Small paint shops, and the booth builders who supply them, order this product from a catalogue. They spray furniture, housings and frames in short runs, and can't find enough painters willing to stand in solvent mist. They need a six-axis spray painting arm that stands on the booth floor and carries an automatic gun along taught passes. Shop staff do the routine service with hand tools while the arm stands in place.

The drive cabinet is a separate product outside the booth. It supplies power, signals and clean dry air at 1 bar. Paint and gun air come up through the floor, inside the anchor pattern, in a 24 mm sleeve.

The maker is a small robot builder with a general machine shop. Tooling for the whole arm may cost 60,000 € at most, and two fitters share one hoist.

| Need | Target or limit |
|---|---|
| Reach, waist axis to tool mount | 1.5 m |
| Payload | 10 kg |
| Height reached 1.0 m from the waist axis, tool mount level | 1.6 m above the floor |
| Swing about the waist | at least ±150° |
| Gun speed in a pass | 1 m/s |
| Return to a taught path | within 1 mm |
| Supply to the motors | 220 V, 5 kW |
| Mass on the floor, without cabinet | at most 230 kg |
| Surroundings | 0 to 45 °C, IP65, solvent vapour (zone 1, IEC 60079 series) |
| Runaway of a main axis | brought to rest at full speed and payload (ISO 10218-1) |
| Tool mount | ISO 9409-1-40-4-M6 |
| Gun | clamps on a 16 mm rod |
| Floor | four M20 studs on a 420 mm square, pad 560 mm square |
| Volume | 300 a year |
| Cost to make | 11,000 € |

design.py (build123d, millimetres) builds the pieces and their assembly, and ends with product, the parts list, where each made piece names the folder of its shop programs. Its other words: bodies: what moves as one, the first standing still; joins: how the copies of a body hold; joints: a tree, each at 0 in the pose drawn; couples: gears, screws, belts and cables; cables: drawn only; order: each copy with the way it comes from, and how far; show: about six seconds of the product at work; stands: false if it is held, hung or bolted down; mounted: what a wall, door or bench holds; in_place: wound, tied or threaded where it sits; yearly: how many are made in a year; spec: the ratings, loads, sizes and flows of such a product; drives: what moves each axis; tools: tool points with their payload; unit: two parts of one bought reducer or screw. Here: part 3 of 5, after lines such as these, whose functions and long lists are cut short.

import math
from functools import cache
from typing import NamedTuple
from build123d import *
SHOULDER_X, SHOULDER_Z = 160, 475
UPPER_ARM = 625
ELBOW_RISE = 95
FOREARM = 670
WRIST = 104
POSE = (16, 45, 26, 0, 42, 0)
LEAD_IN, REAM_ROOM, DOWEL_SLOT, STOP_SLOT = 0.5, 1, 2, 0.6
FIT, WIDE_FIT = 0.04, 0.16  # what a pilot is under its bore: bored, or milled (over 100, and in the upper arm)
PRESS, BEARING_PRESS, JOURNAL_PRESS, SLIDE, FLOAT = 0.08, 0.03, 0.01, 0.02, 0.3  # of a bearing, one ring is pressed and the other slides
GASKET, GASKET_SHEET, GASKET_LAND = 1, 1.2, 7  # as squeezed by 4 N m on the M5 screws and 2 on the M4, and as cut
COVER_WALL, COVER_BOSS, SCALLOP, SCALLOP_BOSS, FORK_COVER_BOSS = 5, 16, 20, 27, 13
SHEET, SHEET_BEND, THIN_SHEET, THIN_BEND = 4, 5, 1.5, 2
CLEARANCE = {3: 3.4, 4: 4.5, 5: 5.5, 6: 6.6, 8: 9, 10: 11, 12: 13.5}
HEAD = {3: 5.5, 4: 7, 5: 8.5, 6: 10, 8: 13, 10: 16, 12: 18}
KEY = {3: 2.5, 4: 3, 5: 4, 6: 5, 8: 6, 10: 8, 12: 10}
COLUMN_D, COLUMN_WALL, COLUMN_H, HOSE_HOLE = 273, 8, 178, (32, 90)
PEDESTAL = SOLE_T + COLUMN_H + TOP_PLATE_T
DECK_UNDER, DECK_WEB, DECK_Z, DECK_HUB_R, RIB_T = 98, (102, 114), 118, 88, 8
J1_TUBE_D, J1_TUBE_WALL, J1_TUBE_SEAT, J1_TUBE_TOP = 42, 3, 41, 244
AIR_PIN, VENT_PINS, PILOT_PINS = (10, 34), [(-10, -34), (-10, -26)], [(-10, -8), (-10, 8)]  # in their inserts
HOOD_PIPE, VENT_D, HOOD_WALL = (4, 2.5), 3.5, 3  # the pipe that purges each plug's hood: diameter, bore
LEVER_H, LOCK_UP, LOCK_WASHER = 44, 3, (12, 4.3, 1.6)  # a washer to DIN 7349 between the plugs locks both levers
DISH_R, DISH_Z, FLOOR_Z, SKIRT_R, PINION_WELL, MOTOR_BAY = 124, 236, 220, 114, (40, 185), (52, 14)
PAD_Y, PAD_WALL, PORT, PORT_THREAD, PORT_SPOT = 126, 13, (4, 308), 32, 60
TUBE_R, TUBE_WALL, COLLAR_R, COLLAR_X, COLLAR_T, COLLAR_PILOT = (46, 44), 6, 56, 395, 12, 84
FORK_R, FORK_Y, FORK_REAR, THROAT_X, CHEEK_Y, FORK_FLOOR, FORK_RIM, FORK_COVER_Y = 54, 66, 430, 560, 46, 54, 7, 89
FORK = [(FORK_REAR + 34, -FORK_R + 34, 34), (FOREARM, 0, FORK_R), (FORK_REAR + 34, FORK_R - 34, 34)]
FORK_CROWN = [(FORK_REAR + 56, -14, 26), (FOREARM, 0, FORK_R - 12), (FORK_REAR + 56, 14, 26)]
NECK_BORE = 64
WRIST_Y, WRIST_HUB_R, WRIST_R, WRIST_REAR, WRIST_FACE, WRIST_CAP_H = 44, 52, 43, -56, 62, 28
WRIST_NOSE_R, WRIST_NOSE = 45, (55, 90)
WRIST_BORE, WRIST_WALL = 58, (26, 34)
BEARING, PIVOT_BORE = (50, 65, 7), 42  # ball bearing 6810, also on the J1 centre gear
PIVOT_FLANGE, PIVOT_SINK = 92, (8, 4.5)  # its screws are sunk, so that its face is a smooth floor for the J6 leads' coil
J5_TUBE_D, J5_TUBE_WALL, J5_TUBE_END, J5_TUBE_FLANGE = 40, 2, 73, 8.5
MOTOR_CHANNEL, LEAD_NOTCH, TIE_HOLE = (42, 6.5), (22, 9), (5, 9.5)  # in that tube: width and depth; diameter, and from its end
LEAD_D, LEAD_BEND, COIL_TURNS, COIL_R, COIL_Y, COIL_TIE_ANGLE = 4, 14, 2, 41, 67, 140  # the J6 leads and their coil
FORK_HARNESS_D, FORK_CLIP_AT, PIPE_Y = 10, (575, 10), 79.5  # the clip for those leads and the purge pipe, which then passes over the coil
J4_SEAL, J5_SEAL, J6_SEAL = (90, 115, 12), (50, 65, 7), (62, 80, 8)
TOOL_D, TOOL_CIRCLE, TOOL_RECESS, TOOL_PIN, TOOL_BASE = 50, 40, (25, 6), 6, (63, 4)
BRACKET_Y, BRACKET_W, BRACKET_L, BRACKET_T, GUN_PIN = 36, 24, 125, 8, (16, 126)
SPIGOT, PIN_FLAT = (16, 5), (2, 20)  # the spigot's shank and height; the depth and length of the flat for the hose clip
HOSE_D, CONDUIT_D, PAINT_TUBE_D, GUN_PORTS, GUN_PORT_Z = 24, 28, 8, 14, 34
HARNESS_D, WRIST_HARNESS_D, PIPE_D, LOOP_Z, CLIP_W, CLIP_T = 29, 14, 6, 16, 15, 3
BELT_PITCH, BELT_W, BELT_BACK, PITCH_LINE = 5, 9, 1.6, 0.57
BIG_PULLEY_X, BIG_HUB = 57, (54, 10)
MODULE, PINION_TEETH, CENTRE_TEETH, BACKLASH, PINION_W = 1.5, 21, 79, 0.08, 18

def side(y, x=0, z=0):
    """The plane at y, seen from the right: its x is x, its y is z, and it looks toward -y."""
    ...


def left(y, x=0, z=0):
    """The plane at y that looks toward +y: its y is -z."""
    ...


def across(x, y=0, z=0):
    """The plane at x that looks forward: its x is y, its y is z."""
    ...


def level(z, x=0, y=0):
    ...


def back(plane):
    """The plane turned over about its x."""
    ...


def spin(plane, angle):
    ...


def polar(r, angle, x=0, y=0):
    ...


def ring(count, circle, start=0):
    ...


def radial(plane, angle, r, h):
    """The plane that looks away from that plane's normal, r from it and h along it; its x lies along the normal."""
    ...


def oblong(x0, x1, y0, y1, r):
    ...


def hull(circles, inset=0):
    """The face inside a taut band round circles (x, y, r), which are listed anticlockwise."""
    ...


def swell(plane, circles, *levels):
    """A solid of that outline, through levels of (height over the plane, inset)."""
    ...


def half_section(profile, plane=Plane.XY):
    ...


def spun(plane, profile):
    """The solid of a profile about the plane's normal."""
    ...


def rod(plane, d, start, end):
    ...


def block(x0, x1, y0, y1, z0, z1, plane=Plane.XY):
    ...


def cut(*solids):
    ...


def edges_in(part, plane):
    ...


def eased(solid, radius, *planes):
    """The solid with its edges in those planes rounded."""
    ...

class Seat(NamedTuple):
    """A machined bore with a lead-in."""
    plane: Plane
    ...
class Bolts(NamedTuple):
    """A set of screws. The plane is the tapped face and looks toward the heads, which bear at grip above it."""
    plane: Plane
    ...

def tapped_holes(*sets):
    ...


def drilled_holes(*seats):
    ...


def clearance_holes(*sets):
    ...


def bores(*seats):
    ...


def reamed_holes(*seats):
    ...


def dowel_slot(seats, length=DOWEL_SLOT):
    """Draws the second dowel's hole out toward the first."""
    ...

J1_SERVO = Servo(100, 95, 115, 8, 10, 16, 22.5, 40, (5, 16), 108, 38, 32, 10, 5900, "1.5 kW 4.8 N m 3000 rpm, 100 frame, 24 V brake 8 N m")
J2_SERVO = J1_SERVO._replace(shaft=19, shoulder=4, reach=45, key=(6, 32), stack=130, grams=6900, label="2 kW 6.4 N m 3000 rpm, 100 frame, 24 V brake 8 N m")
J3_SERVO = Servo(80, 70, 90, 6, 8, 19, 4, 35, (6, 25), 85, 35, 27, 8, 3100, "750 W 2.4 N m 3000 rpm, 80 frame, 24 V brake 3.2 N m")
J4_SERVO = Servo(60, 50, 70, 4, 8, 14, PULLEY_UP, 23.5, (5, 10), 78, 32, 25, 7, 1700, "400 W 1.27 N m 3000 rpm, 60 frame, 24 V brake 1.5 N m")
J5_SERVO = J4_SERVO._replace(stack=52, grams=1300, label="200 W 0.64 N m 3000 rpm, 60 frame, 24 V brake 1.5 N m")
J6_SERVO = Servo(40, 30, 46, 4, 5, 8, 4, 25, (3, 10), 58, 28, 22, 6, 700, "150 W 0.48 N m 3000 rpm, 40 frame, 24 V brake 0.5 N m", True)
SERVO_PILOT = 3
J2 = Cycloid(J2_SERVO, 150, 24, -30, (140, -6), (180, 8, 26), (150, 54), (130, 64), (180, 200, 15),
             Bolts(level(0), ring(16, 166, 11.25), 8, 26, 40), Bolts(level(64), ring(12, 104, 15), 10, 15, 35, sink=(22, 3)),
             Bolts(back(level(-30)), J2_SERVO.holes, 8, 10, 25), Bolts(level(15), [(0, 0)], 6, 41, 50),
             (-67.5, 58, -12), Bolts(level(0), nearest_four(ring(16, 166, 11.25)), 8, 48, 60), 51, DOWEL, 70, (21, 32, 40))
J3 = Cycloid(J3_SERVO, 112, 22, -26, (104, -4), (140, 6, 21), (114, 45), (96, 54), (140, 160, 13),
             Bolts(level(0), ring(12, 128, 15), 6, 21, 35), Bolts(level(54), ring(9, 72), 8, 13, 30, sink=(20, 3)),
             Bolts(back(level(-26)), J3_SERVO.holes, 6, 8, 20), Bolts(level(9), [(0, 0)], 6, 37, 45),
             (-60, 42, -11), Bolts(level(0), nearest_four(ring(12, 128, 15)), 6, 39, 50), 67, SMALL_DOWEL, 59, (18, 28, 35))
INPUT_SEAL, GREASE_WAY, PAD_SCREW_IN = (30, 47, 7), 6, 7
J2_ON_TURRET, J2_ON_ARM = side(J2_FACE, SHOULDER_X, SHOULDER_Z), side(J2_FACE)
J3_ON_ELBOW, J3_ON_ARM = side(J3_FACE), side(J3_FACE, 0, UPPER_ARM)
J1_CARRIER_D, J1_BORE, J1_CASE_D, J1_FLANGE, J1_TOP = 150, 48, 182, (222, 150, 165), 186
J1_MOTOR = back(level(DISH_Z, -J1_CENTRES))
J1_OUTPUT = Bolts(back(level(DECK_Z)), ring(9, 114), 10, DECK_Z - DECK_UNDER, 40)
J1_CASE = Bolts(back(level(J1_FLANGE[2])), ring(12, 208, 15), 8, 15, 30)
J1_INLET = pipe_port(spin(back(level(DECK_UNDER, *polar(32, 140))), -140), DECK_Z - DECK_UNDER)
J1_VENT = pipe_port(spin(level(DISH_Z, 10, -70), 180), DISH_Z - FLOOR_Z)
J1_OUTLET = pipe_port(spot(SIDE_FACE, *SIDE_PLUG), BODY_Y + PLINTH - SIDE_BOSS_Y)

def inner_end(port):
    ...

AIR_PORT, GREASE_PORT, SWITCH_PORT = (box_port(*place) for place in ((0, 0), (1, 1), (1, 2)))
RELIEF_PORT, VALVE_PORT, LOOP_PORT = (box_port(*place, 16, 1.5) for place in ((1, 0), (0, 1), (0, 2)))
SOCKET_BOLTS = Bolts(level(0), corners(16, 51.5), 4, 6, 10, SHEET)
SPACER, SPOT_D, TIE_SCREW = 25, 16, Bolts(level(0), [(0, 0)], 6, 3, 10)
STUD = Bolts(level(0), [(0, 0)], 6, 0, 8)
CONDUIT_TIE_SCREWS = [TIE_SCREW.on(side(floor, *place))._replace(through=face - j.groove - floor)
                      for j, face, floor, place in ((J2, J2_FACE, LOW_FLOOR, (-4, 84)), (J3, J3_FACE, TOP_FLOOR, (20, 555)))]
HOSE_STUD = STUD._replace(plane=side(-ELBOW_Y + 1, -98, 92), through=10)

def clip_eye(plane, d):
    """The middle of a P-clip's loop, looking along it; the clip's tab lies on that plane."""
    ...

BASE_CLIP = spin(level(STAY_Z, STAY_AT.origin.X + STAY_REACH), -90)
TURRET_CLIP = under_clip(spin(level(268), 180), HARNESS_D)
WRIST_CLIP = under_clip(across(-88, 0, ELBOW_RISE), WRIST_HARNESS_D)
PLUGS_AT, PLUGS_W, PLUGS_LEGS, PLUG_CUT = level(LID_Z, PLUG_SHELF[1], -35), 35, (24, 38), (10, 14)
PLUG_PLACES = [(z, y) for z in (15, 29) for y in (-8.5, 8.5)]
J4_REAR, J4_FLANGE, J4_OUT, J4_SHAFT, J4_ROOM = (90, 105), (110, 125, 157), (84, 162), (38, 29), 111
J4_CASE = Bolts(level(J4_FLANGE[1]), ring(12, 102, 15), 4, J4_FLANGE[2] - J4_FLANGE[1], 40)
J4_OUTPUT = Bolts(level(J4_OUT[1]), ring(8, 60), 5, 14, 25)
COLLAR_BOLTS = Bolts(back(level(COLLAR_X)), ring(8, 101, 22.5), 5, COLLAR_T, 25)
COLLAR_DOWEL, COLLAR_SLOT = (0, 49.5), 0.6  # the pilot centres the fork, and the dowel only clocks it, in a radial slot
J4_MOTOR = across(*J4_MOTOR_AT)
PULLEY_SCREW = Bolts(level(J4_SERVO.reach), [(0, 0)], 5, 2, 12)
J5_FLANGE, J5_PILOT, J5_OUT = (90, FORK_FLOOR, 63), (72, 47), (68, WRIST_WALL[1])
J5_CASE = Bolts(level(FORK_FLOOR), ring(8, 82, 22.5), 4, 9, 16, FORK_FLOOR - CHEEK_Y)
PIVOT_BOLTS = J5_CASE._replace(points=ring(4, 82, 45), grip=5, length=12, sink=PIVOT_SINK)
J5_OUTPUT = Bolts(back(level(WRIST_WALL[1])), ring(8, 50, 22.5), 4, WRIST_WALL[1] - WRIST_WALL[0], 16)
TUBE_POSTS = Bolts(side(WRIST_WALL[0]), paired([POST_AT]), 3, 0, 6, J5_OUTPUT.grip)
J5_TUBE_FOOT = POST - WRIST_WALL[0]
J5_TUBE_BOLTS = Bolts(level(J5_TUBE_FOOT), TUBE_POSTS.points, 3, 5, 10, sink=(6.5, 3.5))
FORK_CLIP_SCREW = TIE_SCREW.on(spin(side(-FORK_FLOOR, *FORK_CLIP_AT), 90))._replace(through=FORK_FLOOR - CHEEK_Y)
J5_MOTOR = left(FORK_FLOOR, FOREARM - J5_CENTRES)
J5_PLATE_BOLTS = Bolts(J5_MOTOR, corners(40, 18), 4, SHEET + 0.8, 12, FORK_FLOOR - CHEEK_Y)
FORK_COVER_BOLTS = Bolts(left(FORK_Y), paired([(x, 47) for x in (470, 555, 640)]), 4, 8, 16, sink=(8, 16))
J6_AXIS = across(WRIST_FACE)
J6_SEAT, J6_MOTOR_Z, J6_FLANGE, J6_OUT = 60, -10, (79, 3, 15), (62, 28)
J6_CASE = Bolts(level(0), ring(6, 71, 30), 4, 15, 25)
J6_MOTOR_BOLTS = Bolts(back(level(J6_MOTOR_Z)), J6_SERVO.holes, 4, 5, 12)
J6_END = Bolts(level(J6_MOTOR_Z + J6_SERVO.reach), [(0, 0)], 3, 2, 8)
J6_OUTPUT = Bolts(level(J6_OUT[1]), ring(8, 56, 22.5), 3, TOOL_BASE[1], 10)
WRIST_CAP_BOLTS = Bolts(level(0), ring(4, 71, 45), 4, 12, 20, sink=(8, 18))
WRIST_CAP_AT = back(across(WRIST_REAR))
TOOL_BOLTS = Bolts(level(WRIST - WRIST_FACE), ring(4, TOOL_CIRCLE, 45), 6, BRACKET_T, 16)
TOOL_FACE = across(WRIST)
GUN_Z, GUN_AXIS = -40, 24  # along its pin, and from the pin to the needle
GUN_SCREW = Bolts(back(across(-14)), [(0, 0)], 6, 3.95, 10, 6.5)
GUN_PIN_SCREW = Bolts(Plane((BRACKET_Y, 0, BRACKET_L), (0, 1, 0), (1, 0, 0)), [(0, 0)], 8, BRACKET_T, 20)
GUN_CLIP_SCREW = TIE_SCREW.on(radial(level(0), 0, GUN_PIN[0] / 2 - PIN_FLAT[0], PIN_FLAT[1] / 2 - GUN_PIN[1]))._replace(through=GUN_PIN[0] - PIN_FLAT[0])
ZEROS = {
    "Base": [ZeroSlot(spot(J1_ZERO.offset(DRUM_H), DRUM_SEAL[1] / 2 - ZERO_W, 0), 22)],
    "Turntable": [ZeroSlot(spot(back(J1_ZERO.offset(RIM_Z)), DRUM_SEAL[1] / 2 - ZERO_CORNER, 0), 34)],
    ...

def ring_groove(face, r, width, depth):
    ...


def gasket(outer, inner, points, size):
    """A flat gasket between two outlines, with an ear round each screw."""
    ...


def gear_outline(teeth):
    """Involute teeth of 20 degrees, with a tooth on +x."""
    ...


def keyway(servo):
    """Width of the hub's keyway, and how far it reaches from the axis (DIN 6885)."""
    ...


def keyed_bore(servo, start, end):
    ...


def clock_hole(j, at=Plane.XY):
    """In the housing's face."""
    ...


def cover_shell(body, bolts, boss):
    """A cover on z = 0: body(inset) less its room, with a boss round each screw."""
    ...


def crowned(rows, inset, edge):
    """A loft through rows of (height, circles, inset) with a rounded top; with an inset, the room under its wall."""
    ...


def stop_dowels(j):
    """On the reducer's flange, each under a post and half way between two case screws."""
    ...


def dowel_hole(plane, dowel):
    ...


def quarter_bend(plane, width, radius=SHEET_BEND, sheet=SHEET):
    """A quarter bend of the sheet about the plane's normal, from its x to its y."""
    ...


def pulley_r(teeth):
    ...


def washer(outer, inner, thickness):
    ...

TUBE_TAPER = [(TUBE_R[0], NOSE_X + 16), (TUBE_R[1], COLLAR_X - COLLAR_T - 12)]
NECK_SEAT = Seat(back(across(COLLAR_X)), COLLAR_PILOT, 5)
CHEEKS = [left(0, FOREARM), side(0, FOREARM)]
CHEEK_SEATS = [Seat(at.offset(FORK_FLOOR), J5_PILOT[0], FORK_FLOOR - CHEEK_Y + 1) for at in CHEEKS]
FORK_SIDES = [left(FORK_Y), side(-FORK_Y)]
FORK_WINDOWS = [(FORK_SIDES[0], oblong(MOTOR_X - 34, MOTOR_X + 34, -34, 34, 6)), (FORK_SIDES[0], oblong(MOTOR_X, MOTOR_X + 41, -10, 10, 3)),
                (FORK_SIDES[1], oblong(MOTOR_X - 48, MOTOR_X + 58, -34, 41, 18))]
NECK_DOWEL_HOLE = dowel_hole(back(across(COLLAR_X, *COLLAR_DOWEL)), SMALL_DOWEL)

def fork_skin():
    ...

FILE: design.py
def fork_pocket(stock=0):
    """The outline of the pocket in each side of the fork."""
    with BuildSketch() as pocket:
        add(hull(FORK, FORK_RIM + stock))
        with Locations(*FORK_COVER_BOLTS.points):
            Circle(6 + stock, mode=Mode.SUBTRACT)
        fillet([v for v in pocket.vertices() if min(math.dist((v.X, v.Y), p) for p in FORK_COVER_BOLTS.points) < 6.1 + stock], 6.5)
    return pocket.sketch


@cache
def fork_room():
    with BuildPart() as room:
        add(eased(swell(side(0), oblong(FORK_REAR + 12, THROAT_X - 7, -FORK_R + 7, FORK_R - 7, 22), (-CHEEK_Y, 0), (CHEEK_Y, 0)), 4, side(CHEEK_Y), side(-CHEEK_Y)))
        add(rod(across(0), NECK_BORE, COLLAR_X - 3, FORK_REAR + 30))
        for at, window in FORK_WINDOWS:
            add(swell(at, window, (-FORK_Y + CHEEK_Y - 10, 0), (-FORK_Y + FORK_FLOOR + 3, 0)))
    return room.part


def make_fork():
    with BuildPart() as fork:
        add(fork_skin())
        cut(fork_room())
        for at in FORK_SIDES:
            extrude(at * fork_pocket(), FORK_Y - FORK_FLOOR, dir=-at.z_dir, mode=Mode.SUBTRACT)
            tapped_holes(FORK_COVER_BOLTS._replace(plane=at))
        bores(NECK_SEAT, *CHEEK_SEATS, *ZEROS["Fork"])
        tapped_holes(COLLAR_BOLTS.on(across(0)), J5_CASE.on(CHEEKS[0]), PIVOT_BOLTS.on(CHEEKS[1]), J5_PLATE_BOLTS, FORK_CLIP_SCREW)
        reamed_holes(NECK_DOWEL_HOLE)
        cut(dowel_slot([NECK_SEAT, NECK_DOWEL_HOLE], COLLAR_SLOT))
    return fork.part


def fork_cover_body(inset):
    return crowned([(GASKET, FORK, 0), (FORK_COVER_Y - FORK_Y, FORK_CROWN, -inset / 3)], inset, 5)


def make_fork_cover():
    with BuildPart() as cover:
        add(cover_shell(fork_cover_body, FORK_COVER_BOLTS, FORK_COVER_BOSS))
        clearance_holes(FORK_COVER_BOLTS._replace(plane=level(0)))
    return cover.part


BUSH_X, BUSH_T, BUSH_VENTS = 412, 8, (3, 40, 8)  # count, circle, diameter


def make_cable_bush():
    """Slit, laid round the wrist's cables, and squeezed into the fork's neck: J4 twists them only up to here. The purge air comes back through its vents."""
    with BuildPart() as bush:
        with BuildSketch():
            Circle(NECK_BORE / 2 + 1)
            Circle(WRIST_HARNESS_D / 2, mode=Mode.SUBTRACT)
            with Locations(*ring(*BUSH_VENTS[:2], 60)):
                Circle(BUSH_VENTS[2] / 2, mode=Mode.SUBTRACT)
            Rectangle(NECK_BORE, 1, align=(Align.MIN, Align.CENTER), mode=Mode.SUBTRACT)
        extrude(amount=BUSH_T)
    return bush.part


def make_fork_gasket():
    return gasket(hull(FORK, 0.5), hull(FORK, FORK_RIM), FORK_COVER_BOLTS.points, 4)


PIVOT_END, PIVOT_D = WRIST_Y - J5_SEAL[2] - 0.5 - BEARING[2], (BEARING[0] - SLIDE, J5_PILOT[0] - FIT)
PIVOT_FACE = FORK_FLOOR + PIVOT_BOLTS.grip + PIVOT_SINK[1]


def pivot_profile(over=0):
    """The journal carries the bearing and the seal; over is what is left on journal and pilot to be ground."""
    journal, pilot = PIVOT_D[0] / 2 + over, PIVOT_D[1] / 2 + over
    return [(PIVOT_BORE / 2, PIVOT_END - 1, 1.5), (journal, PIVOT_END - 1, 1 + over), (journal, J5_PILOT[1]), (pilot, J5_PILOT[1], LEAD_IN + over),
            (pilot, FORK_FLOOR), (PIVOT_FLANGE / 2, FORK_FLOOR), (PIVOT_FLANGE / 2, PIVOT_FACE, LEAD_IN), (PIVOT_BORE / 2, PIVOT_FACE, 3)]


def make_j5_pivot():
    with BuildPart() as pivot:
        revolve(half_section(pivot_profile()), Axis.Z)
        clearance_holes(PIVOT_BOLTS)
    return pivot.part


# ---------------------------------------------------------------- wrist and tool

OUTPUT_SEAT = Seat(left(WRIST_Y), J5_OUT[0], WRIST_Y - WRIST_WALL[1])
BEARING_SEAT = Seat(side(-WRIST_Y), BEARING[1] - BEARING_PRESS, WRIST_Y - PIVOT_END)
SCREW_WELL = (61, WRIST_Y + WRIST_WALL[0])  # the way to the J5 screws, from the right
J6_FLANGE_SEAT = Seat(J6_AXIS, J6_SEAT, -J6_MOTOR_Z + 2)
J6_SEAL_SEAT = Seat(across(WRIST_NOSE[1]), J6_SEAL[1], WRIST_NOSE[1] - WRIST_FACE)


@cache
def wrist_skin():
    with BuildPart() as wrist:
        add(rod(side(0), 2 * WRIST_HUB_R, -WRIST_Y, WRIST_Y))
        add(spun(across(0), [(0, WRIST_REAR), (WRIST_R, WRIST_REAR), (WRIST_R, WRIST_NOSE[0]), (WRIST_NOSE_R, WRIST_NOSE[0] + 2), (WRIST_NOSE_R, WRIST_NOSE[1], 1), (0, WRIST_NOSE[1])]))
    return wrist.part


@cache
def wrist_room():
    with BuildPart() as room:
        add(eased(rod(left(0), 2 * WRIST_HUB_R - 18, 4 - PIVOT_END, WRIST_WALL[0] - 2), 4, left(4 - PIVOT_END), left(WRIST_WALL[0] - 2)))
        add(rod(across(0), WRIST_BORE - 2, WRIST_REAR - 3, WRIST_FACE + 3))
        cut(block(-100, 100, WRIST_WALL[0] - 2, 50, -50, 50))
    return room.part


def make_wrist_body():
    with BuildPart() as wrist:
        add(wrist_skin())
        cut(wrist_room())
        cut(rod(BEARING_SEAT.plane, SCREW_WELL[0], -SCREW_WELL[1], 0))
        bores(OUTPUT_SEAT, BEARING_SEAT, J6_SEAL_SEAT, J6_FLANGE_SEAT, *ZEROS["Wrist body"])
        clearance_holes(J5_OUTPUT.on(left(0)))
        tapped_holes(J6_CASE.on(J6_AXIS), WRIST_CAP_BOLTS.on(WRIST_CAP_AT), TUBE_POSTS)
    return wrist.part


J5_TUBE_BORE, J5_TUBE_PILOT, J5_TUBE_SHOULDER = J5_TUBE_D - 2 * J5_TUBE_WALL, SCREW_WELL[0] - FLOAT, J5_TUBE_FOOT + J5_TUBE_FLANGE
J5_TUBE = [(J5_TUBE_BORE / 2, J5_TUBE_FOOT), (J5_TUBE_PILOT / 2, J5_TUBE_FOOT, LEAD_IN), (J5_TUBE_PILOT / 2, J5_TUBE_SHOULDER), (J5_TUBE_D / 2, J5_TUBE_SHOULDER),
           (J5_TUBE_D / 2, J5_TUBE_END, LEAD_IN), (J5_TUBE_BORE / 2, J5_TUBE_END, LEAD_IN)]
COIL_TIE_HOLE = Seat(radial(level(0), COIL_TIE_ANGLE, J5_TUBE_D / 2, J5_TUBE_END - TIE_HOLE[1]), TIE_HOLE[0], 2 * J5_TUBE_WALL)


def make_j5_cable_tube():
    """It turns with the wrist, and brings the J6 leads out through the pivot untwisted; its end is the arbor of their coil."""
    with BuildPart() as tube:
        revolve(half_section(J5_TUBE), Axis.Z)
        with BuildSketch(level(J5_TUBE_FOOT)):
            Rectangle(2 * J5_TUBE_PILOT, MOTOR_CHANNEL[0])
        extrude(amount=MOTOR_CHANNEL[1], mode=Mode.SUBTRACT)
        with BuildSketch(level(J5_TUBE_END)):
            Rectangle(LEAD_NOTCH[0], J5_TUBE_D, align=(Align.CENTER, Align.MIN))
        extrude(amount=-LEAD_NOTCH[1], mode=Mode.SUBTRACT)
        clearance_holes(J5_TUBE_BOLTS)
        drilled_holes(COIL_TIE_HOLE)
    return tube.part


WRIST_CAP = [(WRIST_BORE / 2, GASKET), (WRIST_R - 1, GASKET), (WRIST_R - 1, WRIST_CAP_H), (0, WRIST_CAP_H), (0, WRIST_CAP_H - 4), (WRIST_BORE / 2, WRIST_CAP_H - 4)]
WRIST_CAP_EDGE = 10


def make_wrist_cap():
    with BuildPart() as cap:
        revolve(half_section(WRIST_CAP), Axis.Z)
        fillet(edges_in(cap.part, level(WRIST_CAP_H)), WRIST_CAP_EDGE)
        clearance_holes(WRIST_CAP_BOLTS)
    return cap.part


def make_wrist_gasket():
    return gasket(hull([(0, 0, WRIST_R - 1)]), hull([(0, 0, WRIST_BORE / 2)]), WRIST_CAP_BOLTS.points, 4)


J6_MOTOR_FLANGE = [(J6_SERVO.pilot / 2, J6_MOTOR_Z, LEAD_IN), ((J6_SEAT - FIT) / 2, J6_MOTOR_Z, LEAD_IN), ((J6_SEAT - FIT) / 2, 0),
                   (J6_FLANGE[0] / 2, 0), (J6_FLANGE[0] / 2, J6_FLANGE[1]), (J6_SERVO.pilot / 2, J6_FLANGE[1], LEAD_IN)]


def make_j6_motor_flange():
    with BuildPart() as flange:
        revolve(half_section(J6_MOTOR_FLANGE), Axis.Z)
        clearance_holes(J6_CASE)
        tapped_holes(J6_MOTOR_BOLTS)
    return flange.part


TOOL_Z, TOOL_PILOT = WRIST - WRIST_FACE, 20
TOOL_FLANGE = [(0, J6_OUT[1] - 2), ((TOOL_PILOT - FIT) / 2, J6_OUT[1] - 2, LEAD_IN), ((TOOL_PILOT - FIT) / 2, J6_OUT[1]),
               (TOOL_BASE[0] / 2, J6_OUT[1]), (TOOL_BASE[0] / 2, J6_OUT[1] + TOOL_BASE[1], LEAD_IN),
               (TOOL_D / 2, J6_OUT[1] + TOOL_BASE[1]), (TOOL_D / 2, TOOL_Z, LEAD_IN), (TOOL_RECESS[0] / 2, TOOL_Z, LEAD_IN),
               (TOOL_RECESS[0] / 2, TOOL_Z - TOOL_RECESS[1]), (0, TOOL_Z - TOOL_RECESS[1])]
TOOL_PIN_HOLE = Seat(level(TOOL_Z, 0, TOOL_CIRCLE / 2), TOOL_PIN, 7)


def make_tool_flange():
    with BuildPart() as flange:
        revolve(half_section(TOOL_FLANGE), Axis.Z)
        clearance_holes(J6_OUTPUT)
        tapped_holes(TOOL_BOLTS._replace(through=TOOL_Z - J6_OUT[1]))
        reamed_holes(TOOL_PIN_HOLE)
        bores(*ZEROS["Tool flange"])
    return flange.part


BRACKET_PINS = [(0, 0, SPIGOT[0]), (0, TOOL_CIRCLE / 2, TOOL_PIN)]  # reamed for the spigot and the dowel that place it on the flange
GUN_SPIGOT = [(0, -SPIGOT[1]), ((TOOL_RECESS[0] - FIT) / 2, -SPIGOT[1], LEAD_IN), ((TOOL_RECESS[0] - FIT) / 2, 0), ((SPIGOT[0] + FIT) / 2, 0),
              ((SPIGOT[0] + FIT) / 2, BRACKET_T, LEAD_IN), (0, BRACKET_T)]


def make_gun_spigot():
    with BuildPart() as spigot:
        revolve(half_section(GUN_SPIGOT), Axis.Z)
    return spigot.part


def gun_bracket_foot():
    with BuildSketch() as foot:
        Circle(TOOL_D / 2 + 2)
        Rectangle(BRACKET_Y - BRACKET_T, BRACKET_W, align=(Align.MIN, Align.CENTER))
        with Locations(*TOOL_BOLTS.points):
            Circle(CLEARANCE[6] / 2, mode=Mode.SUBTRACT)
        for x, y, d in BRACKET_PINS:
            with Locations((x, y)):
                Circle(d / 2, mode=Mode.SUBTRACT)
    return foot.sketch


def gun_bracket_leg():
    """The bracket's leg; its x runs away from the flange."""
    with BuildSketch() as leg:
        with Locations((2 * BRACKET_T, 0)):
            Rectangle(BRACKET_L - 2 * BRACKET_T, BRACKET_W, align=(Align.MIN, Align.CENTER))
        with Locations((BRACKET_L, 0)):
            Circle(BRACKET_W / 2)
            Circle(CLEARANCE[8] / 2, mode=Mode.SUBTRACT)
    return leg.sketch


def make_gun_bracket():
    with BuildPart() as bracket:
        extrude(gun_bracket_foot(), BRACKET_T)
        add(quarter_bend(Plane((BRACKET_Y - BRACKET_T, -BRACKET_W / 2, 2 * BRACKET_T), (1, 0, 0), (0, 1, 0)), BRACKET_W, BRACKET_T, BRACKET_T))
        extrude(Plane((BRACKET_Y, 0, 0), (0, 0, 1), (1, 0, 0)) * gun_bracket_leg(), BRACKET_T, dir=(1, 0, 0))
    return bracket.part


GUN_ROD = [(0, -GUN_PIN[1]), ((GUN_PIN[0] - 0.1) / 2, -GUN_PIN[1], 1), ((GUN_PIN[0] - 0.1) / 2, 0, LEAD_IN), (0, 0)]


def make_gun_pin():
    with BuildPart() as pin:
        revolve(half_section(GUN_ROD), Axis.Z)
        cut(block(-PIN_FLAT[1], PIN_FLAT[1] / 2, -GUN_PIN[0], GUN_PIN[0], 0, PIN_FLAT[0], GUN_CLIP_SCREW.plane))
        tapped_holes(GUN_PIN_SCREW._replace(plane=level(0)), GUN_CLIP_SCREW)
    return pin.part


# ---------------------------------------------------------------- bought parts

def turned(profile):
    with BuildPart() as part:
        revolve(half_section(profile), Axis.Z)
    return part.part


def hexagon(across_flats, start, end, mode=Mode.ADD):
    with BuildSketch(level(start)) as outline:
        RegularPolygon(across_flats / 2, 6, major_radius=False)
    extrude(outline.sketch, end - start, mode=mode)


@cache
def make_cap_screw(size, length):
    """ISO 4762"""
    with BuildPart() as screw:
        revolve(half_section([(0, -length), (size / 2, -length, min(0.12 * size, 0.6)), (size / 2, 0), (HEAD[size] / 2, 0), (HEAD[size] / 2, size, size / 10), (0, size)]), Axis.Z)
        hexagon(KEY[size], 0.45 * size, size, Mode.SUBTRACT)
    return screw.part


@cache
def make_button_screw(size, length):
    """ISO 7380"""
    r, high = 0.95 * size, 0.55 * size
    with BuildPart() as screw:
        revolve(half_section([(0, -length), (size / 2, -length, 0.6), (size / 2, 0), (r, 0), (r, 0.15 * high), (0.9 * r, 0.4 * high), (0.4 * r, high), (0, high)]), Axis.Z)
        hexagon(0.6 * size, 1, high, Mode.SUBTRACT)
    return screw.part


@cache
def make_set_screw(size, length):
    """ISO 4026"""
    with BuildPart() as screw:
        revolve(half_section([(0, -length), (size / 2, -length, min(0.12 * size, 0.6)), (size / 2, 0), (0, 0)]), Axis.Z)
        hexagon(size / 2, -0.45 * size, 0, Mode.SUBTRACT)
    return screw.part


def make_dowel(d, length):
    return turned([(0, 0), (d / 2, 0, d / 10), (d / 2, length, d / 10), (0, length)])


def make_lip_seal(shaft, bore, width):
    """Radial shaft seal, its lip drawn a little into the shaft."""
    r, outer = shaft / 2 - 0.2, bore / 2
    wall = min(2, (outer - r) / 3, width / 3)
    return turned([(outer, 0, 0.4), (outer, width), (r + 0.8, width), (r + 0.8, width * 0.5), (r, width * 0.3), (r + 0.8, 0.6),
                   (r + wall + 0.2, 0.6), (r + wall + 0.2, width - wall), (outer - wall, width - wall), (outer - wall, 0)])


O_RING_CORD, O_RING_BACK, J1_FACE_RING, FACE_RING = 2, 5, 82, 38


def make_o_ring(pilot):
    """Stretched into the groove of a reducer's pilot."""
    with BuildPart() as o_ring:
        Torus(pilot / 2 - 0.8 * O_RING_CORD + O_RING_CORD / 2, O_RING_CORD / 2)
    return o_ring.part


def o_ring_groove(pilot, z):
    r = pilot / 2 - 0.8 * O_RING_CORD
    cut(turned([(r, z - 1.35), (pilot, z - 1.35), (pilot, z + 1.35), (r, z + 1.35)]) & rod(level(0), pilot + 0.2, z - 2, z + 2))


def make_face_o_ring(inside, cord=O_RING_CORD):
    """It lies about z = 0."""
    with BuildPart() as o_ring:
        Torus((inside + cord) / 2, cord / 2)
    return o_ring.part


def face_groove(face, inside):
    ring_groove(face, (inside + O_RING_CORD) / 2, 1.35 * O_RING_CORD, 0.75 * O_RING_CORD)


def servo_section(s, relieved=True):
    with BuildSketch() as section:
        Rectangle(s.frame, s.frame)
        Circle(s.circle / 2 + s.size, mode=Mode.INTERSECT)
        if relieved:
            with Locations(*s.holes):
                Circle(HEAD[s.size] / 2 + 1.5, mode=Mode.SUBTRACT)
    return section.sketch


def servo_plug(s, k):
    x, y, z = s.plugs[k]
    add(block(*((-s.plug, s.plug) if s.rear else (0.38 * s.frame, x + s.plug / 2)), y - s.plug, y + s.plug, z - s.plug, z + s.plug))


def make_stator(s):
    with BuildPart() as stator:
        extrude(servo_section(s, False), -s.flange)
        extrude(servo_section(s), -s.stack)
        add(rod(level(0), s.pilot - FIT, 0, SERVO_PILOT))
        cut(rod(level(0), 0.56 * s.frame + 1, -s.stack + 4, -s.flange), rod(level(0), s.shaft + 4.1, -s.stack, SERVO_PILOT))
        clearance_holes(Bolts(back(level(0)), s.holes, s.size, s.flange, 0))
    return stator.part


def shaft_key(s, end):
    """DIN 6885 A: its round nose finds the keyway."""
    width, length = s.key
    with BuildSketch(across(0, 0, end - 1 - length / 2)) as key:
        SlotOverall(length, width - 0.02, rotation=90)
    extrude(key.sketch, keyway(s)[1] - 0.3)


def make_rotor(s, screw):
    with BuildPart() as rotor:
        add(spun(level(0), [(0, s.shoulder), (s.shaft / 2 - 0.01, s.shoulder), (s.shaft / 2 - 0.01, s.reach, LEAD_IN), (0, s.reach)]))
        add(rod(level(0), s.shaft + 4, -s.stack - s.brake - s.encoder / 2, s.shoulder))
        add(rod(level(0), 0.56 * s.frame, -s.stack + 8, -s.flange - 4))
        shaft_key(s, s.reach)
        tapped_holes(screw._replace(plane=level(s.reach)))
    return rotor.part


def make_brake(s):
    with BuildPart() as brake:
        extrude(level(-s.stack) * servo_section(s), -s.brake)
        if not s.rear:
            servo_plug(s, 0)
        cut(rod(level(0), s.shaft + 4.4, -s.stack - s.brake, -s.stack))
    return brake.part


def make_encoder(s):
    front = -s.stack - s.brake
    with BuildPart() as encoder:
        revolve(half_section([(0, front - s.encoder), (s.frame * 0.42, front - s.encoder, 2), (s.frame * 0.42, front), (s.shaft / 2 + 3, front),
                              (s.shaft / 2 + 3, front - s.encoder / 2 - 1), (0, front - s.encoder / 2 - 1)]), Axis.Z)
        for k in (0, 1) if s.rear else (1,):
            servo_plug(s, k)
    return encoder.part


J1_O_RING_Z, J1_GEAR_Z = J1_FLANGE[2] + 8, DISH_Z - J1_SERVO.shoulder - PINION_W + 1


def make_j1_case():
    inner, outer = J1_CARRIER_D / 2 + 0.3, (J1_CASE_D - WIDE_FIT) / 2
    with BuildPart() as case:
        revolve(half_section([(inner, DECK_Z + 8), (outer, DECK_Z + 8, 1), (outer, J1_FLANGE[1]), (J1_FLANGE[0] / 2, J1_FLANGE[1], 1),
                              (J1_FLANGE[0] / 2, J1_FLANGE[2], 1), (outer, J1_FLANGE[2]), (outer, J1_TOP, 1), (inner, J1_TOP)]), Axis.Z)
        o_ring_groove(J1_CASE_D, J1_O_RING_Z)
        clearance_holes(J1_CASE)
    return case.part


def make_j1_carrier():
    r, well = (J1_CARRIER_D - WIDE_FIT) / 2, J1_FACE_RING / 2 - 3
    with BuildPart() as carrier:
        revolve(half_section([(J1_BORE / 2, DECK_Z + 3), (well, DECK_Z + 3), (well, DECK_Z), (r, DECK_Z, 1), (r, J1_TOP - 1), (35.1, J1_TOP - 1),
                              (35.1, J1_TOP - 28), (J1_BORE / 2, J1_TOP - 28)]), Axis.Z)
        face_groove(J1_OUTPUT.plane, J1_FACE_RING)
        tapped_holes(J1_OUTPUT)
    return carrier.part


def make_j1_centre_gear():
    journal = (BEARING[0] + JOURNAL_PRESS) / 2
    with BuildPart() as gear:
        extrude(level(J1_GEAR_Z) * gear_outline(CENTRE_TEETH), PINION_W - 2, dir=(0, 0, 1))
        add(spun(level(0), [(0, J1_TOP - 27.9), (35, J1_TOP - 27.9), (35, J1_GEAR_Z), (journal + 2, J1_GEAR_Z), (journal + 2, FLOOR_Z),
                            (journal, FLOOR_Z), (journal, FLOOR_Z + BEARING[2] - 1, LEAD_IN), (0, FLOOR_Z + BEARING[2] - 1)]))
        cut(rod(level(0), J1_TUBE_D + 2, 0, DISH_Z))
    return gear.part


def make_cycloid_case(j):
    inner, rear, (d, start, end) = j.carrier[0] / 2 + 0.3, (j.rear[0] - FIT) / 2, j.flange
    with BuildPart() as case:
        revolve(half_section([(rear - 6, j.rear[1]), (rear, j.rear[1], LEAD_IN), (rear, start), (d / 2, start, LEAD_IN), (d / 2, end, 1),
                              (j.body[0] / 2, end), (j.body[0] / 2, j.body[1], 1), (inner, j.body[1]), (inner, start), (rear - 6, start)]), Axis.Z)
        o_ring_groove(j.rear[0], start - O_RING_BACK)
        clearance_holes(j.case)
        bores(*[dowel_hole(at, j.dowel) for at in stop_dowels(j)])
        drilled_holes(clock_hole(j, back(level(start))))
    return case.part

def make_cycloid_carrier(j):
    r, tip = (j.carrier[0] - WIDE_FIT) / 2, j.end.plane.origin.Z
    with BuildPart() as carrier:
        revolve(half_section([(INPUT_SEAL[0] / 2 + 1, j.flange[1] + 0.1), (r, j.flange[1] + 0.1), (r, j.carrier[1], LEAD_IN),
                              (11, j.carrier[1]), (11, tip + 6), (INPUT_SEAL[0] / 2 + 1, tip + 6)]), Axis.Z)
        face_groove(j.output.plane, FACE_RING)
        tapped_holes(j.output)
    return carrier.part


def make_input_gear(j):
    """Sold with the reducer, bored for the motor's shaft."""
    tip, start = j.end.plane.origin.Z, j.motor_z + 6
    with BuildPart() as gear:
        revolve(half_section([(0, start), (INPUT_SEAL[0] / 2, start, 1), (INPUT_SEAL[0] / 2, tip + 4, 1),
                              (10.5, tip + 4), (10.5, tip + j.end.grip, LEAD_IN), (0, tip + j.end.grip)]), Axis.Z)
        keyed_bore(j.servo, start, tip)
        clearance_holes(j.end)
    return gear.part


def make_j4_case():
    rear, (d, start, end), out = (J4_REAR[0] - FIT) / 2, J4_FLANGE, J4_OUT[0] / 2 + 0.2
    with BuildPart() as case:
        revolve(half_section([(J4_SHAFT[0] / 2 + 0.1, J4_REAR[1]), (rear, J4_REAR[1], 1), (rear, start), (d / 2, start), (d / 2, end), (out, end),
                              (out, start + 3), (33, start + 3), (33, J4_REAR[1] + 5), (J4_SHAFT[0] / 2 + 0.1, J4_REAR[1] + 5)]), Axis.Z)
        clearance_holes(J4_CASE)
    return case.part


def make_j4_carrier():
    r, start, face, well = (J4_OUT[0] - FIT) / 2, J4_FLANGE[1] + 3.2, J4_OUT[1], J4_SHAFT[0] / 2 + 0.1
    with BuildPart() as carrier:
        revolve(half_section([(J4_SHAFT[1] / 2, face), (J4_SHAFT[1] / 2, face - 8), (well, face - 8), (well, J4_REAR[1] + 5.2),
                              (32.8, J4_REAR[1] + 5.2), (32.8, start), (r, start), (r, face, LEAD_IN)]), Axis.Z)
        tapped_holes(J4_OUTPUT)
    return carrier.part


def make_j4_input_shaft():
    outer, inner, end = (J4_SHAFT[0] - FIT) / 2, J4_SHAFT[1] / 2, J4_OUT[1] - 9
    return turned([(inner, BIG_PULLEY_X), (outer, BIG_PULLEY_X, LEAD_IN), (outer, end), (inner, end)])


def make_j5_case():
    pilot, (d, start, end), out = (J5_PILOT[0] - FIT) / 2, J5_FLANGE, J5_OUT[0] / 2 + 0.2
    with BuildPart() as case:
        revolve(half_section([(out, J5_PILOT[1]), (pilot, J5_PILOT[1], LEAD_IN), (pilot, start), (d / 2, start), (d / 2, end), (30, end),
                              (30, end + 2), (9.05, end + 2), (9.05, end - 1), (28, end - 1), (28, start + 2), (out, start + 2)]), Axis.Z)
        clearance_holes(J5_CASE)
    return case.part


def make_j5_flexspline():
    r, face, end = (J5_OUT[0] - FIT) / 2, J5_OUT[1], FORK_FLOOR + 1.8
    with BuildPart() as output:
        revolve(half_section([(0, face), (r, face, LEAD_IN), (r, end), (27.5, end), (27.5, end + 5.5),
                              (26, end + 5.5), (26, end), (18, end), (18, face + 10), (0, face + 10)]), Axis.Z)
        tapped_holes(J5_OUTPUT)
    return output.part


def make_j5_wave_generator():
    s, z = J5_SERVO, FORK_FLOOR
    with BuildPart() as generator:
        revolve(half_section([(0, z - 8), (9, z - 8), (9, z + 2.5), (25.8, z + 2.5), (25.8, z + 7), (9, z + 7), (9, z + s.shoulder),
                              (s.shaft / 2 - 0.01, z + s.shoulder), (s.shaft / 2 - 0.01, z + s.reach, LEAD_IN), (0, z + s.reach)]), Axis.Z)
        shaft_key(s, z + s.reach)
        tapped_holes(PULLEY_SCREW.on(level(z)))
    return generator.part


def make_j6_case():
    pilot, (d, start, end), out = (J6_SERVO.pilot - FIT) / 2, J6_FLANGE, J6_OUT[0] / 2 + 0.2
    with BuildPart() as case:
        revolve(half_section([(10, start - 2), (pilot, start - 2, LEAD_IN), (pilot, start), (d / 2, start), (d / 2, end, LEAD_IN),
                              (out, end), (out, start + 7), (23, start + 7), (23, start + 2), (10, start + 2)]), Axis.Z)
        clearance_holes(J6_CASE)
    return case.part


def make_j6_flexspline():
    r, face, start = J6_OUT[0] / 2, J6_OUT[1], J6_FLANGE[1] + 7.2
    with BuildPart() as output:
        revolve(half_section([(TOOL_PILOT / 2, face, LEAD_IN), (TOOL_PILOT / 2, face - 7), (21, face - 7),
                              (21, start - 4.5), (22.5, start - 4.5), (22.5, start), (r, start), (r, face)]), Axis.Z)
        tapped_holes(J6_OUTPUT)
    return output.part


def make_j6_wave_generator():
    tip = J6_END.plane.origin.Z
    with BuildPart() as generator:
        revolve(half_section([(0, -4), (9, -4), (9, 6), (20.8, 6), (20.8, 12), (9, 12), (9, tip + J6_END.grip), (0, tip + J6_END.grip)]), Axis.Z)
        keyed_bore(J6_SERVO, -4, tip)
        clearance_holes(J6_END)
    return generator.part


def make_belt(wheels):
    """Its back, lying on wheels of (x, y, teeth)."""
    circles = [(x, y, pulley_r(teeth)) for x, y, teeth in wheels]
    with BuildPart() as belt:
        with BuildSketch():
            add(hull(circles, -BELT_BACK))
            add(hull(circles), mode=Mode.SUBTRACT)
        extrude(amount=BELT_W)
    return belt.part


def make_bearing_ring(bearing, outer):
    bore, d, width = bearing
    race, back_r = bore / 2 + round((d - bore) / 7) + 0.05 * outer, (d if outer else bore) / 2
    return turned([(back_r, 0, 0.3), (race, 0, 0.3), (race, width / 4), (race - width / 10, width / 2), (race, width * 3 / 4), (race, width, 0.3), (back_r, width, 0.3)])


def make_standoff(height, studs, bolts):
    with BuildPart() as standoff:
        hexagon(5.5, 0, height)
        add(rod(level(0), studs.size, -studs.length, 0))
        tapped_holes(bolts._replace(plane=level(height), points=[(0, 0)]))
    return standoff.part


def make_spacer():
    with BuildPart() as spacer:
        hexagon(10, 0, SPACER)
        add(rod(level(0), STUD.size, -STUD.length, 0))
        tapped_holes(TIE_SCREW.on(level(SPACER)))
    return spacer.part


LUG_END = (18, 0, 4)


def make_earth_lug():
    with BuildPart() as lug:
        add(washer(12, 6.4, 1))
        add([block(5.3, 6.8, -2.5, 2.5, 0, 2.5), block(5.3, 10, -2.5, 2.5, 1.5, 2.5), block(10, LUG_END[0], -2.5, 2.5, 1.5, 6.5)])
    return lug.part


WRIST_PLUG_ENDS = (-20, 16)


def make_wrist_plug():
    """Both halves, latched; the front one snaps into the bracket, whose rear face is z = 0. The rear one passes the J4 tube, and the front one the glands."""
    x, y = (size / 2 - 0.05 for size in PLUG_CUT)
    with BuildPart() as plug:
        add([block(-x + 0.5, x - 0.5, -y + 0.5, y - 0.5, WRIST_PLUG_ENDS[0], 0), block(-x, x, -y, y, -6, WRIST_PLUG_ENDS[1]),
             block(-x - 1, x + 1, -y - 1, y + 1, THIN_SHEET, THIN_SHEET + 2)])
        extrude(half_section([(x, -4), (x + 0.55, 0), (-x - 0.55, 0), (-x, -4)]), 2, both=True)  # its two barbs
    return plug.part


FITTING_UP, FITTING_OUT = 14, 18


def taper_stud(port):
    """The thread of a fitting, which stops with a turn to spare."""
    add(spun(level(0), [(0, -port.length), (port.size / 2, -port.length, 0.6), (port.size / 2, 1.5), (0, 1.5)]))


def make_fitting():
    """A push-in elbow that swivels on its stud; the pipe leaves toward +x."""
    with BuildPart() as fitting:
        taper_stud(AIR_PORT)
        hexagon(12, 1.5, 7)
        add([rod(level(0), 12, 7, FITTING_UP + 6), rod(across(0, 0, FITTING_UP), 11, 0, FITTING_OUT)])
        cut(rod(level(0), PIPE_D - 2, -AIR_PORT.length, FITTING_UP + 3), rod(across(0, 0, FITTING_UP), PIPE_D - 2.2, 0, 7), rod(across(0, 0, FITTING_UP), PIPE_D, 7, FITTING_OUT))
    return fitting.part


BANJOS = [(FITTING_UP, PIPE_D), (26, HOOD_PIPE[0]), (36, HOOD_PIPE[0])]  # height, pipe: to the wrist, the signal plug and the power plug


def make_purge_manifold():
    """Three push-in banjos on one stud; the pipes leave toward +x."""
    top = BANJOS[-1][0]
    with BuildPart() as manifold:
        taper_stud(AIR_PORT)
        hexagon(12, 1.5, 7)
        add([rod(level(0), 12, 7, top + 6), *[rod(across(0, 0, z), d + 5, 0, FITTING_OUT) for z, d in BANJOS]])
        cut(rod(level(0), PIPE_D - 2, -AIR_PORT.length, top + 3))
        for z, d in BANJOS:
            cut(rod(across(0, 0, z), d - 2.2, 0, 7), rod(across(0, 0, z), d, 7, FITTING_OUT))
    return manifold.part


SWITCH_L, FLOW_SWITCH, FLOW_LEAD_Z = 38, (22, 24), 16


def make_pressure_switch():
    with BuildPart() as switch:
        taper_stud(SWITCH_PORT)
        hexagon(22, 1.5, 9)
        add(spun(level(0), [(0, 9), (11, 9), (11, SWITCH_L, 2), (0, SWITCH_L)]))
        cut(rod(level(0), 3, -SWITCH_PORT.length, 4))
    return switch.part


def make_valve():
    with BuildPart() as valve:
        taper_stud(VALVE_PORT)
        hexagon(22, 1.5, 9)
        add(spun(level(0), [(0, 9), (10.5, 9), (10.5, 28, 2), (0, 28)]))
        cut(rod(level(0), 10, -VALVE_PORT.length, 18))
    return valve.part


def make_flow_switch():
    """All the air that leaves by the purge valve passes through it."""
    d, length = FLOW_SWITCH
    with BuildPart() as switch:
        taper_stud(VALVE_PORT)
        hexagon(d, 1.5, 9)
        add(spun(level(0), [(0, 9), (d / 2, 9), (d / 2, length, 2), (0, length)]))
        cut(rod(level(0), 10, -VALVE_PORT.length, length))
    return switch.part


def make_switch_socket():
    """M12, to IEC 61076-2-101."""
    with BuildPart() as socket:
        taper_stud(LOOP_PORT)
        hexagon(19, 1.5, 6)
        add(spun(level(0), [(0, 6), (6, 6), (6, 18, LEAD_IN), (4.2, 18), (4.2, 9), (0, 9)]))
    return socket.part


def make_grommet():
    r, bore = HOSE_HOLE[0] / 2 + 0.2, HOSE_D / 2 + 0.5
    return turned([(bore, -COLUMN_WALL - 3, 0.5), (r, -COLUMN_WALL - 3, 1), (r, 0), (r + 3, 0), (r + 3, 2.5, 1), (bore, 2.5, 1)])


HOUSING, HOUSING_H, HOOD_H, INSERT_DEPTH = oblong(-21.5, 21.5, -46.5, 46.5, 5), 29, 68, 16


def air_ways(start, end):
    """Through an insert: the air contact, and the two empty cavities by which the air comes back into the base."""
    cut(rod(level(0, *AIR_PIN), HOOD_PIPE[1], start, end), *[rod(level(0, *p), VENT_D, start, end) for p in VENT_PINS])


def make_socket():
    with BuildPart() as socket:
        extrude(hull(oblong(-22.5, 22.5, -56.5, 56.5, 4)), SOCKET_BOLTS.grip)
        extrude(hull(HOUSING), HOUSING_H)
        extrude(hull(oblong(-17, 17, -42, 42, 3)), -INSERT_DEPTH)
        for way in (1, -1):
            add([block(way * 21.5, way * 24.5, -34, 34, 16, 24), block(way * 21.6, way * 24.5, -8, 8, 24, LEVER_H)])  # the locking lever
        cut(rod(across(0, 0, HOUSING_H + 9), 5.1, -25, 25))
        cut(block(-14, 14, -38, 38, HOUSING_H - 16, HOUSING_H))
        cut(rod(level(0, *AIR_PIN), HOOD_PIPE[0] + FIT, 0, HOUSING_H))
        air_ways(-INSERT_DEPTH, HOUSING_H)
        clearance_holes(SOCKET_BOLTS)
    return socket.part


def make_plug():
    """Its hood seals on the socket and round its cable, and is a part of the purged room."""
    top = HOUSING_H + HOOD_H
    with BuildPart() as plug:
        add(eased(swell(level(HOUSING_H), HOUSING, (0, 0), (HOOD_H, 1)), 3.5, level(top)))
        add(block(-13.9, 13.9, -37.9, 37.9, HOUSING_H - 15, HOUSING_H))
        add(rod(across(0, 0, HOUSING_H + 9), 5, -25.5, 25.5))
        hexagon(32, top, top + 7)
        add(spun(level(top), [(0, 7), (15, 7), (15, 26, 4), (0, 26)]))
        cut(swell(level(HOUSING_H), HOUSING, (HOOD_WALL, HOOD_WALL), (HOOD_H - HOOD_WALL, HOOD_WALL + 1)))
        add(rod(level(0, *AIR_PIN), HOOD_PIPE[0], 1, top - 3 * HOOD_WALL))  # the air contact, and its pipe to the hood's far end
        air_ways(0, top - 2 * HOOD_WALL)
    return plug.part


GLAND_L, GLAND_BORE = 36, 24


def make_gland():
    with BuildPart() as gland:
        revolve(half_section([(0, -10), (PORT_THREAD / 2, -10, 1), (PORT_THREAD / 2, 0), (17, 0), (17, 8), (19.5, 8), (19.5, GLAND_L, 2), (0, GLAND_L)]), Axis.Z)
        hexagon(35, 0, 7)
        cut(rod(level(0), GLAND_BORE, -10, 8), rod(level(0), CONDUIT_D + 1, 8, GLAND_L))
    return gland.part


BAND_X, BAND_BOSS, BAND_ANGLE, BAND_T, STRAP = 300, 54, 201, 0.7, 1.4


def make_p_clip(d):
    """DIN 3016, lined with rubber."""
    eye = clip_eye(Plane.XY, d)
    with BuildPart() as clip:
        add([rod(eye, d + 2 * CLIP_T, -CLIP_W / 2, CLIP_W / 2), block(0, eye.origin.X - 1, -CLIP_W / 2, CLIP_W / 2, 0, TIE_SCREW.grip), rod(level(0), CLIP_W, 0, TIE_SCREW.grip)])
        cut(rod(eye, d, -CLIP_W, CLIP_W))
        clearance_holes(TIE_SCREW)
    return clip.part


def tie_loop(eye, d):
    add(rod(eye, d + 2 * STRAP, -4, 4))
    cut(rod(eye, d, -9, 9))


def make_tie(eye, d, *more):
    """Cable tie with a screw head, its loop in the eye's plane; it may go on round a second eye."""
    toward = Plane((0, 0, 0), (eye.origin.X, eye.origin.Y, 0), (0, 0, 1))
    root = toward.from_local_coords((8.5, 0, 2.2))
    with BuildPart() as tie:
        add([rod(toward, 13, 0, TIE_SCREW.grip), block(0, 11, -4, 4, 0, TIE_SCREW.grip, toward)])
        add(rod(Plane(root, z_dir=eye.origin - root), 4, 0, (eye.origin - root).length - d / 4))
        tie_loop(eye, d)
        if more:
            tie_loop(*more)
        clearance_holes(TIE_SCREW)
    return tie.part


BAND_STUD = STUD._replace(plane=radial(level(0), 0, BAND_BOSS, BAND_X), through=STUD.length + 0.5)


def make_band_clip():
    (r0, x0), (r1, x1) = TUBE_TAPER
    r = lambda x: r0 + (r1 - r0) * (x - x0) / (x1 - x0)
    with BuildPart() as clip:
        revolve(half_section([(r(BAND_X - 10), BAND_X - 10), (r(BAND_X) + BAND_T, BAND_X - 10), (r(BAND_X) + BAND_T, BAND_X + 10), (r(BAND_X + 10), BAND_X + 10)]), Axis.Z)
        add(rod(BAND_STUD.plane, 10, r(BAND_X) + 0.3 - BAND_BOSS, 0))
        add(block(-5, 5, -4, 4, 0.3, 4, radial(level(0), 150, r(BAND_X), BAND_X)))  # the lock that keeps it tight
        tapped_holes(BAND_STUD)
    return clip.part


LEAD_Y, LEAD_Z, LEAD_TIE_X = -23, 2.5, -52  # of the J6 leads, beside their motor
ARBOR_R = (J5_TUBE_D + LEAD_D) / 2
# What each tie goes round, and its width: the leads and the J6 encoder; the leads and the wall of the J5 cable tube
LEAD_TIE = [(0, 0, 0.42 * J6_SERVO.frame), (LEAD_Y, LEAD_Z, LEAD_D / 2), (LEAD_Y, -LEAD_Z, LEAD_D / 2)], 3.5
COIL_TIE = [(ARBOR_R, COIL_Y, LEAD_D / 2), (ARBOR_R, COIL_Y + LEAD_D, LEAD_D / 2),
            *[(J5_TUBE_BORE / 2 + 0.4, y, 0.5) for y in (J5_TUBE_END - 0.5, COIL_Y - LEAD_D / 2 + 0.5)]], 2.5


def make_lead_tie(outline, width):
    with BuildPart() as band:
        with BuildSketch():
            add(hull(outline, -1))
            add(hull(outline), mode=Mode.SUBTRACT)
        extrude(amount=width)
    return band.part


def make_spray_gun():
    """Its mounting hole lies along z, and it sprays toward +y."""
    needle = Plane((GUN_AXIS, 0, 0), (1, 0, 0), (0, 1, 0))
    with BuildPart() as gun:
        add(swell(level(0), oblong(-14, GUN_AXIS + 18, -22, 22, 5), (-16, 0), (16, 0)))
        add(spun(needle, [(0, -72), (9, -72, 1), (9, -58), (5, -58), (5, -52), (20, -52, 3), (20, -22), (14, -22),
                          (14, 40), (18, 40, 1), (18, 54, 1), (12, 54), (12, 60), (2, 62), (0, 62)]))
        for way in (1, -1):
            add(block(-4, 4, way * 8, way * 14, 54, 70, needle))  # air horns
        for x, y in ring(3, GUN_PORTS):
            add(spun(back(level(-16, GUN_AXIS + x, y)), [(0, 0), (5.5, 0), (5.5, 12), (4, 12), (4, 18), (0, 18)]))  # paint, atomising air, trigger air
        cut(rod(level(0), GUN_PIN[0], -20, 20))
        tapped_holes(GUN_SCREW)
    return gun.part



BASE = Pos(0, 0, PEDESTAL)
TURRET = BASE * Rot(0, 0, POSE[0])
ARM = TURRET * Pos(SHOULDER_X, 0, SHOULDER_Z) * Rot(0, POSE[1], 0)
ELBOW = ARM * Pos(0, 0, UPPER_ARM) * Rot(0, POSE[2], 0)
FORE = ELBOW * Pos(0, 0, ELBOW_RISE) * Rot(POSE[3], 0, 0)
HAND = FORE * Pos(FOREARM, 0, 0) * Rot(0, POSE[4], 0)
TOOL = HAND * Rot(POSE[5], 0, 0)
LINKS = {"base": BASE, "turret": TURRET, "upper arm": ARM, "elbow": ELBOW, "forearm": FORE, "wrist": HAND, "flange": TOOL}

PIN_END = Plane(TOOL_FACE.location * GUN_PIN_SCREW.plane.location)
GUN_AT = spin(PIN_END.offset(GUN_Z), 90)
CLIP_AT, BAND_AT = spin(HOSE_STUD.plane.offset(SPACER), 128), spin(across(0), BAND_ANGLE)
BAND_SEAT, PIN_CLIP = BAND_STUD.on(BAND_AT).plane, spin(GUN_CLIP_SCREW.plane, -90)
PIN_AT = spin(PIN_END, math.degrees(math.atan2(*tuple(clip_eye(PIN_CLIP, HOSE_D).origin)[:2])))  # its clip lies in line with the gun's ports
WRIST_PLUGS = [Plane(PLUGS_AT.from_local_coords((0, y, z)), (0, 0, 1), (1, 0, 0)) for z, y in PLUG_PLACES]

# P-clips: the link, the plane of the tab, and the loop's size. All grip but the guide, in which the paint hose slides as the wrist moves
CLIPS = {"Harness clip-1": ("base", BASE_CLIP, HARNESS_D), "Harness clip-2": ("turret", TURRET_CLIP, HARNESS_D),
         "Wrist cable clip-1": ("elbow", WRIST_CLIP, WRIST_HARNESS_D), "Fork cable clip-1": ("forearm", FORK_CLIP_SCREW.plane, FORK_HARNESS_D), "Hose clip-1": ("elbow", CLIP_AT, HOSE_D),
         "Hose guide-1": ("forearm", spin(BAND_SEAT.offset(SPACER), -90), HOSE_D + 3), "Hose clip-2": ("flange", Plane(PIN_AT.location * PIN_CLIP.location), HOSE_D)}
# Ties on the upper arm: the plane of the head, and the plane and size of each loop. The low one also holds the paint hose
HOSE_EYE = Plane((-22, -232, 93), z_dir=(-0.66, 0.05, 0.75))
TIES = {"Low conduit tie": (CONDUIT_TIE_SCREWS[0].plane, Plane((-29.5, -207.5, 86), z_dir=(0.07, 0.3, 0.95)), CONDUIT_D + 1, HOSE_EYE, HOSE_D),
        "Top conduit tie": (CONDUIT_TIE_SCREWS[1].plane, Plane((-4.5, -190.5, 539), z_dir=(0.28, -0.75, 0.6)), CONDUIT_D + 1)}
# Push-in fittings: purge air outside the box, then J1's fresh and old grease
FITTINGS = [("base", spin(AIR_PORT.plane, 180)), ("base", inner_end(GREASE_PORT)), ("base", J1_INLET.plane),
            ("turret", J1_VENT.plane), ("turret", spin(inner_end(J1_OUTLET), 90))]
MOTORS = {"J1": (J1_SERVO, "turret", J1_MOTOR), "J2": (J2_SERVO, "turret", spin(J2_ON_TURRET.offset(J2.motor_z), -90)),
          "J3": (J3_SERVO, "elbow", spin(J3_ON_ELBOW.offset(J3.motor_z), 90)),
          "J4": (J4_SERVO, "elbow", spin(J4_MOTOR, -90)), "J5": (J5_SERVO, "forearm", J5_MOTOR), "J6": (J6_SERVO, "wrist", spin(J6_AXIS.offset(J6_MOTOR_Z), 180))}


def way(link, *points, plane=Plane.XY):
    """Points of a link, where they lie in the product."""
    return [(link, (LINKS[link] * plane.location * Pos(*p)).position) for p in points]


def laid(corners_on_links):
    """A cable's points and directions: its corners are rounded as widely as their neighbours allow."""
    points = [p for _, p in corners_on_links]
    legs = [b - a for a, b in zip(points, points[1:])]
    tans = [0, *[math.tan(math.radians(a.get_angle(b)) / 2) for a, b in zip(legs, legs[1:])], 0]
    through = [(corners_on_links[0][0], points[0], legs[0])]
    for k in range(1, len(legs)):
        link, a, b = corners_on_links[k][0], legs[k - 1].normalized(), legs[k].normalized()
        if tans[k] < 0.02:
            through.append((link, points[k], a + b))
            continue
        radius = min(legs[k - 1].length / (tans[k - 1] + tans[k]), legs[k].length / (tans[k] + tans[k + 1]))
        middle = points[k] + (b - a).normalized() * radius * (math.hypot(1, tans[k]) - 1)
        through += [(link, points[k] - a * radius * tans[k], a), (link, middle, a + b), (link, points[k] + b * radius * tans[k], b)]
    through.append((corners_on_links[-1][0], points[-1], legs[-1]))
    apart = [p for p, q in zip(through[1:-1], through[2:]) if (p[1] - q[1]).length > 2 and (p[1] - points[0]).length > 2]
    return [[link, list(p), list(d.normalized())] for link, p, d in (through[0], *apart, through[-1])]


def beside(trunk, r, angle):
    """The corners of a cable that runs in a bundle, r from its middle."""
    points = [p for _, p in trunk]
    legs = [(b - a).normalized() for a, b in zip(points, points[1:])]
    offset, out = -Vector(0, *polar(r, angle)), []
    for (link, p), a, b in zip(trunk, [legs[0], *legs], [*legs, legs[-1]]):
        mitre = a + b
        offset = offset - a * offset.dot(a)
        out.append((link, p + offset - a * (offset.dot(mitre) / a.dot(mitre))))
        offset = offset - mitre * (2 * offset.dot(mitre) / mitre.dot(mitre))
    return out


def sleeved(through, offset):
    """The points of a tube in a sleeve, from its offset at the sleeve's end."""
    out, last = [], Vector(through[-1][2])
    for link, p, d in through[::-1]:
        mitre, last = last + Vector(d), Vector(d)
        offset = offset - mitre * (2 * offset.dot(mitre) / mitre.dot(mitre))
        out.append([link, list(offset + Vector(p)), d])
    return out[::-1]


def to_plug(joint, k, toward, lead=22):
    """The last two corners of a cable that enters a motor's power plug (0) or encoder plug (1) from that side."""
    s, link, plane = MOTORS[joint]
    face = Vector(s.plugs[k]) + Vector(toward[0] / 2, *toward[1:]) * s.plug
    return way(link, face + Vector(toward) * lead, face, plane=plane)


def through_clip(name, *along):
    link, tab, d = CLIPS[name]
    return way(link, *[(0, 0, s) for s in along], plane=clip_eye(tab, d))


def to_fitting(k, lead=20):
    link, plane = FITTINGS[k]
    return way(link, *[(FITTING_OUT + x, 0, FITTING_UP) for x in (lead, 0, -10)], plane=plane)
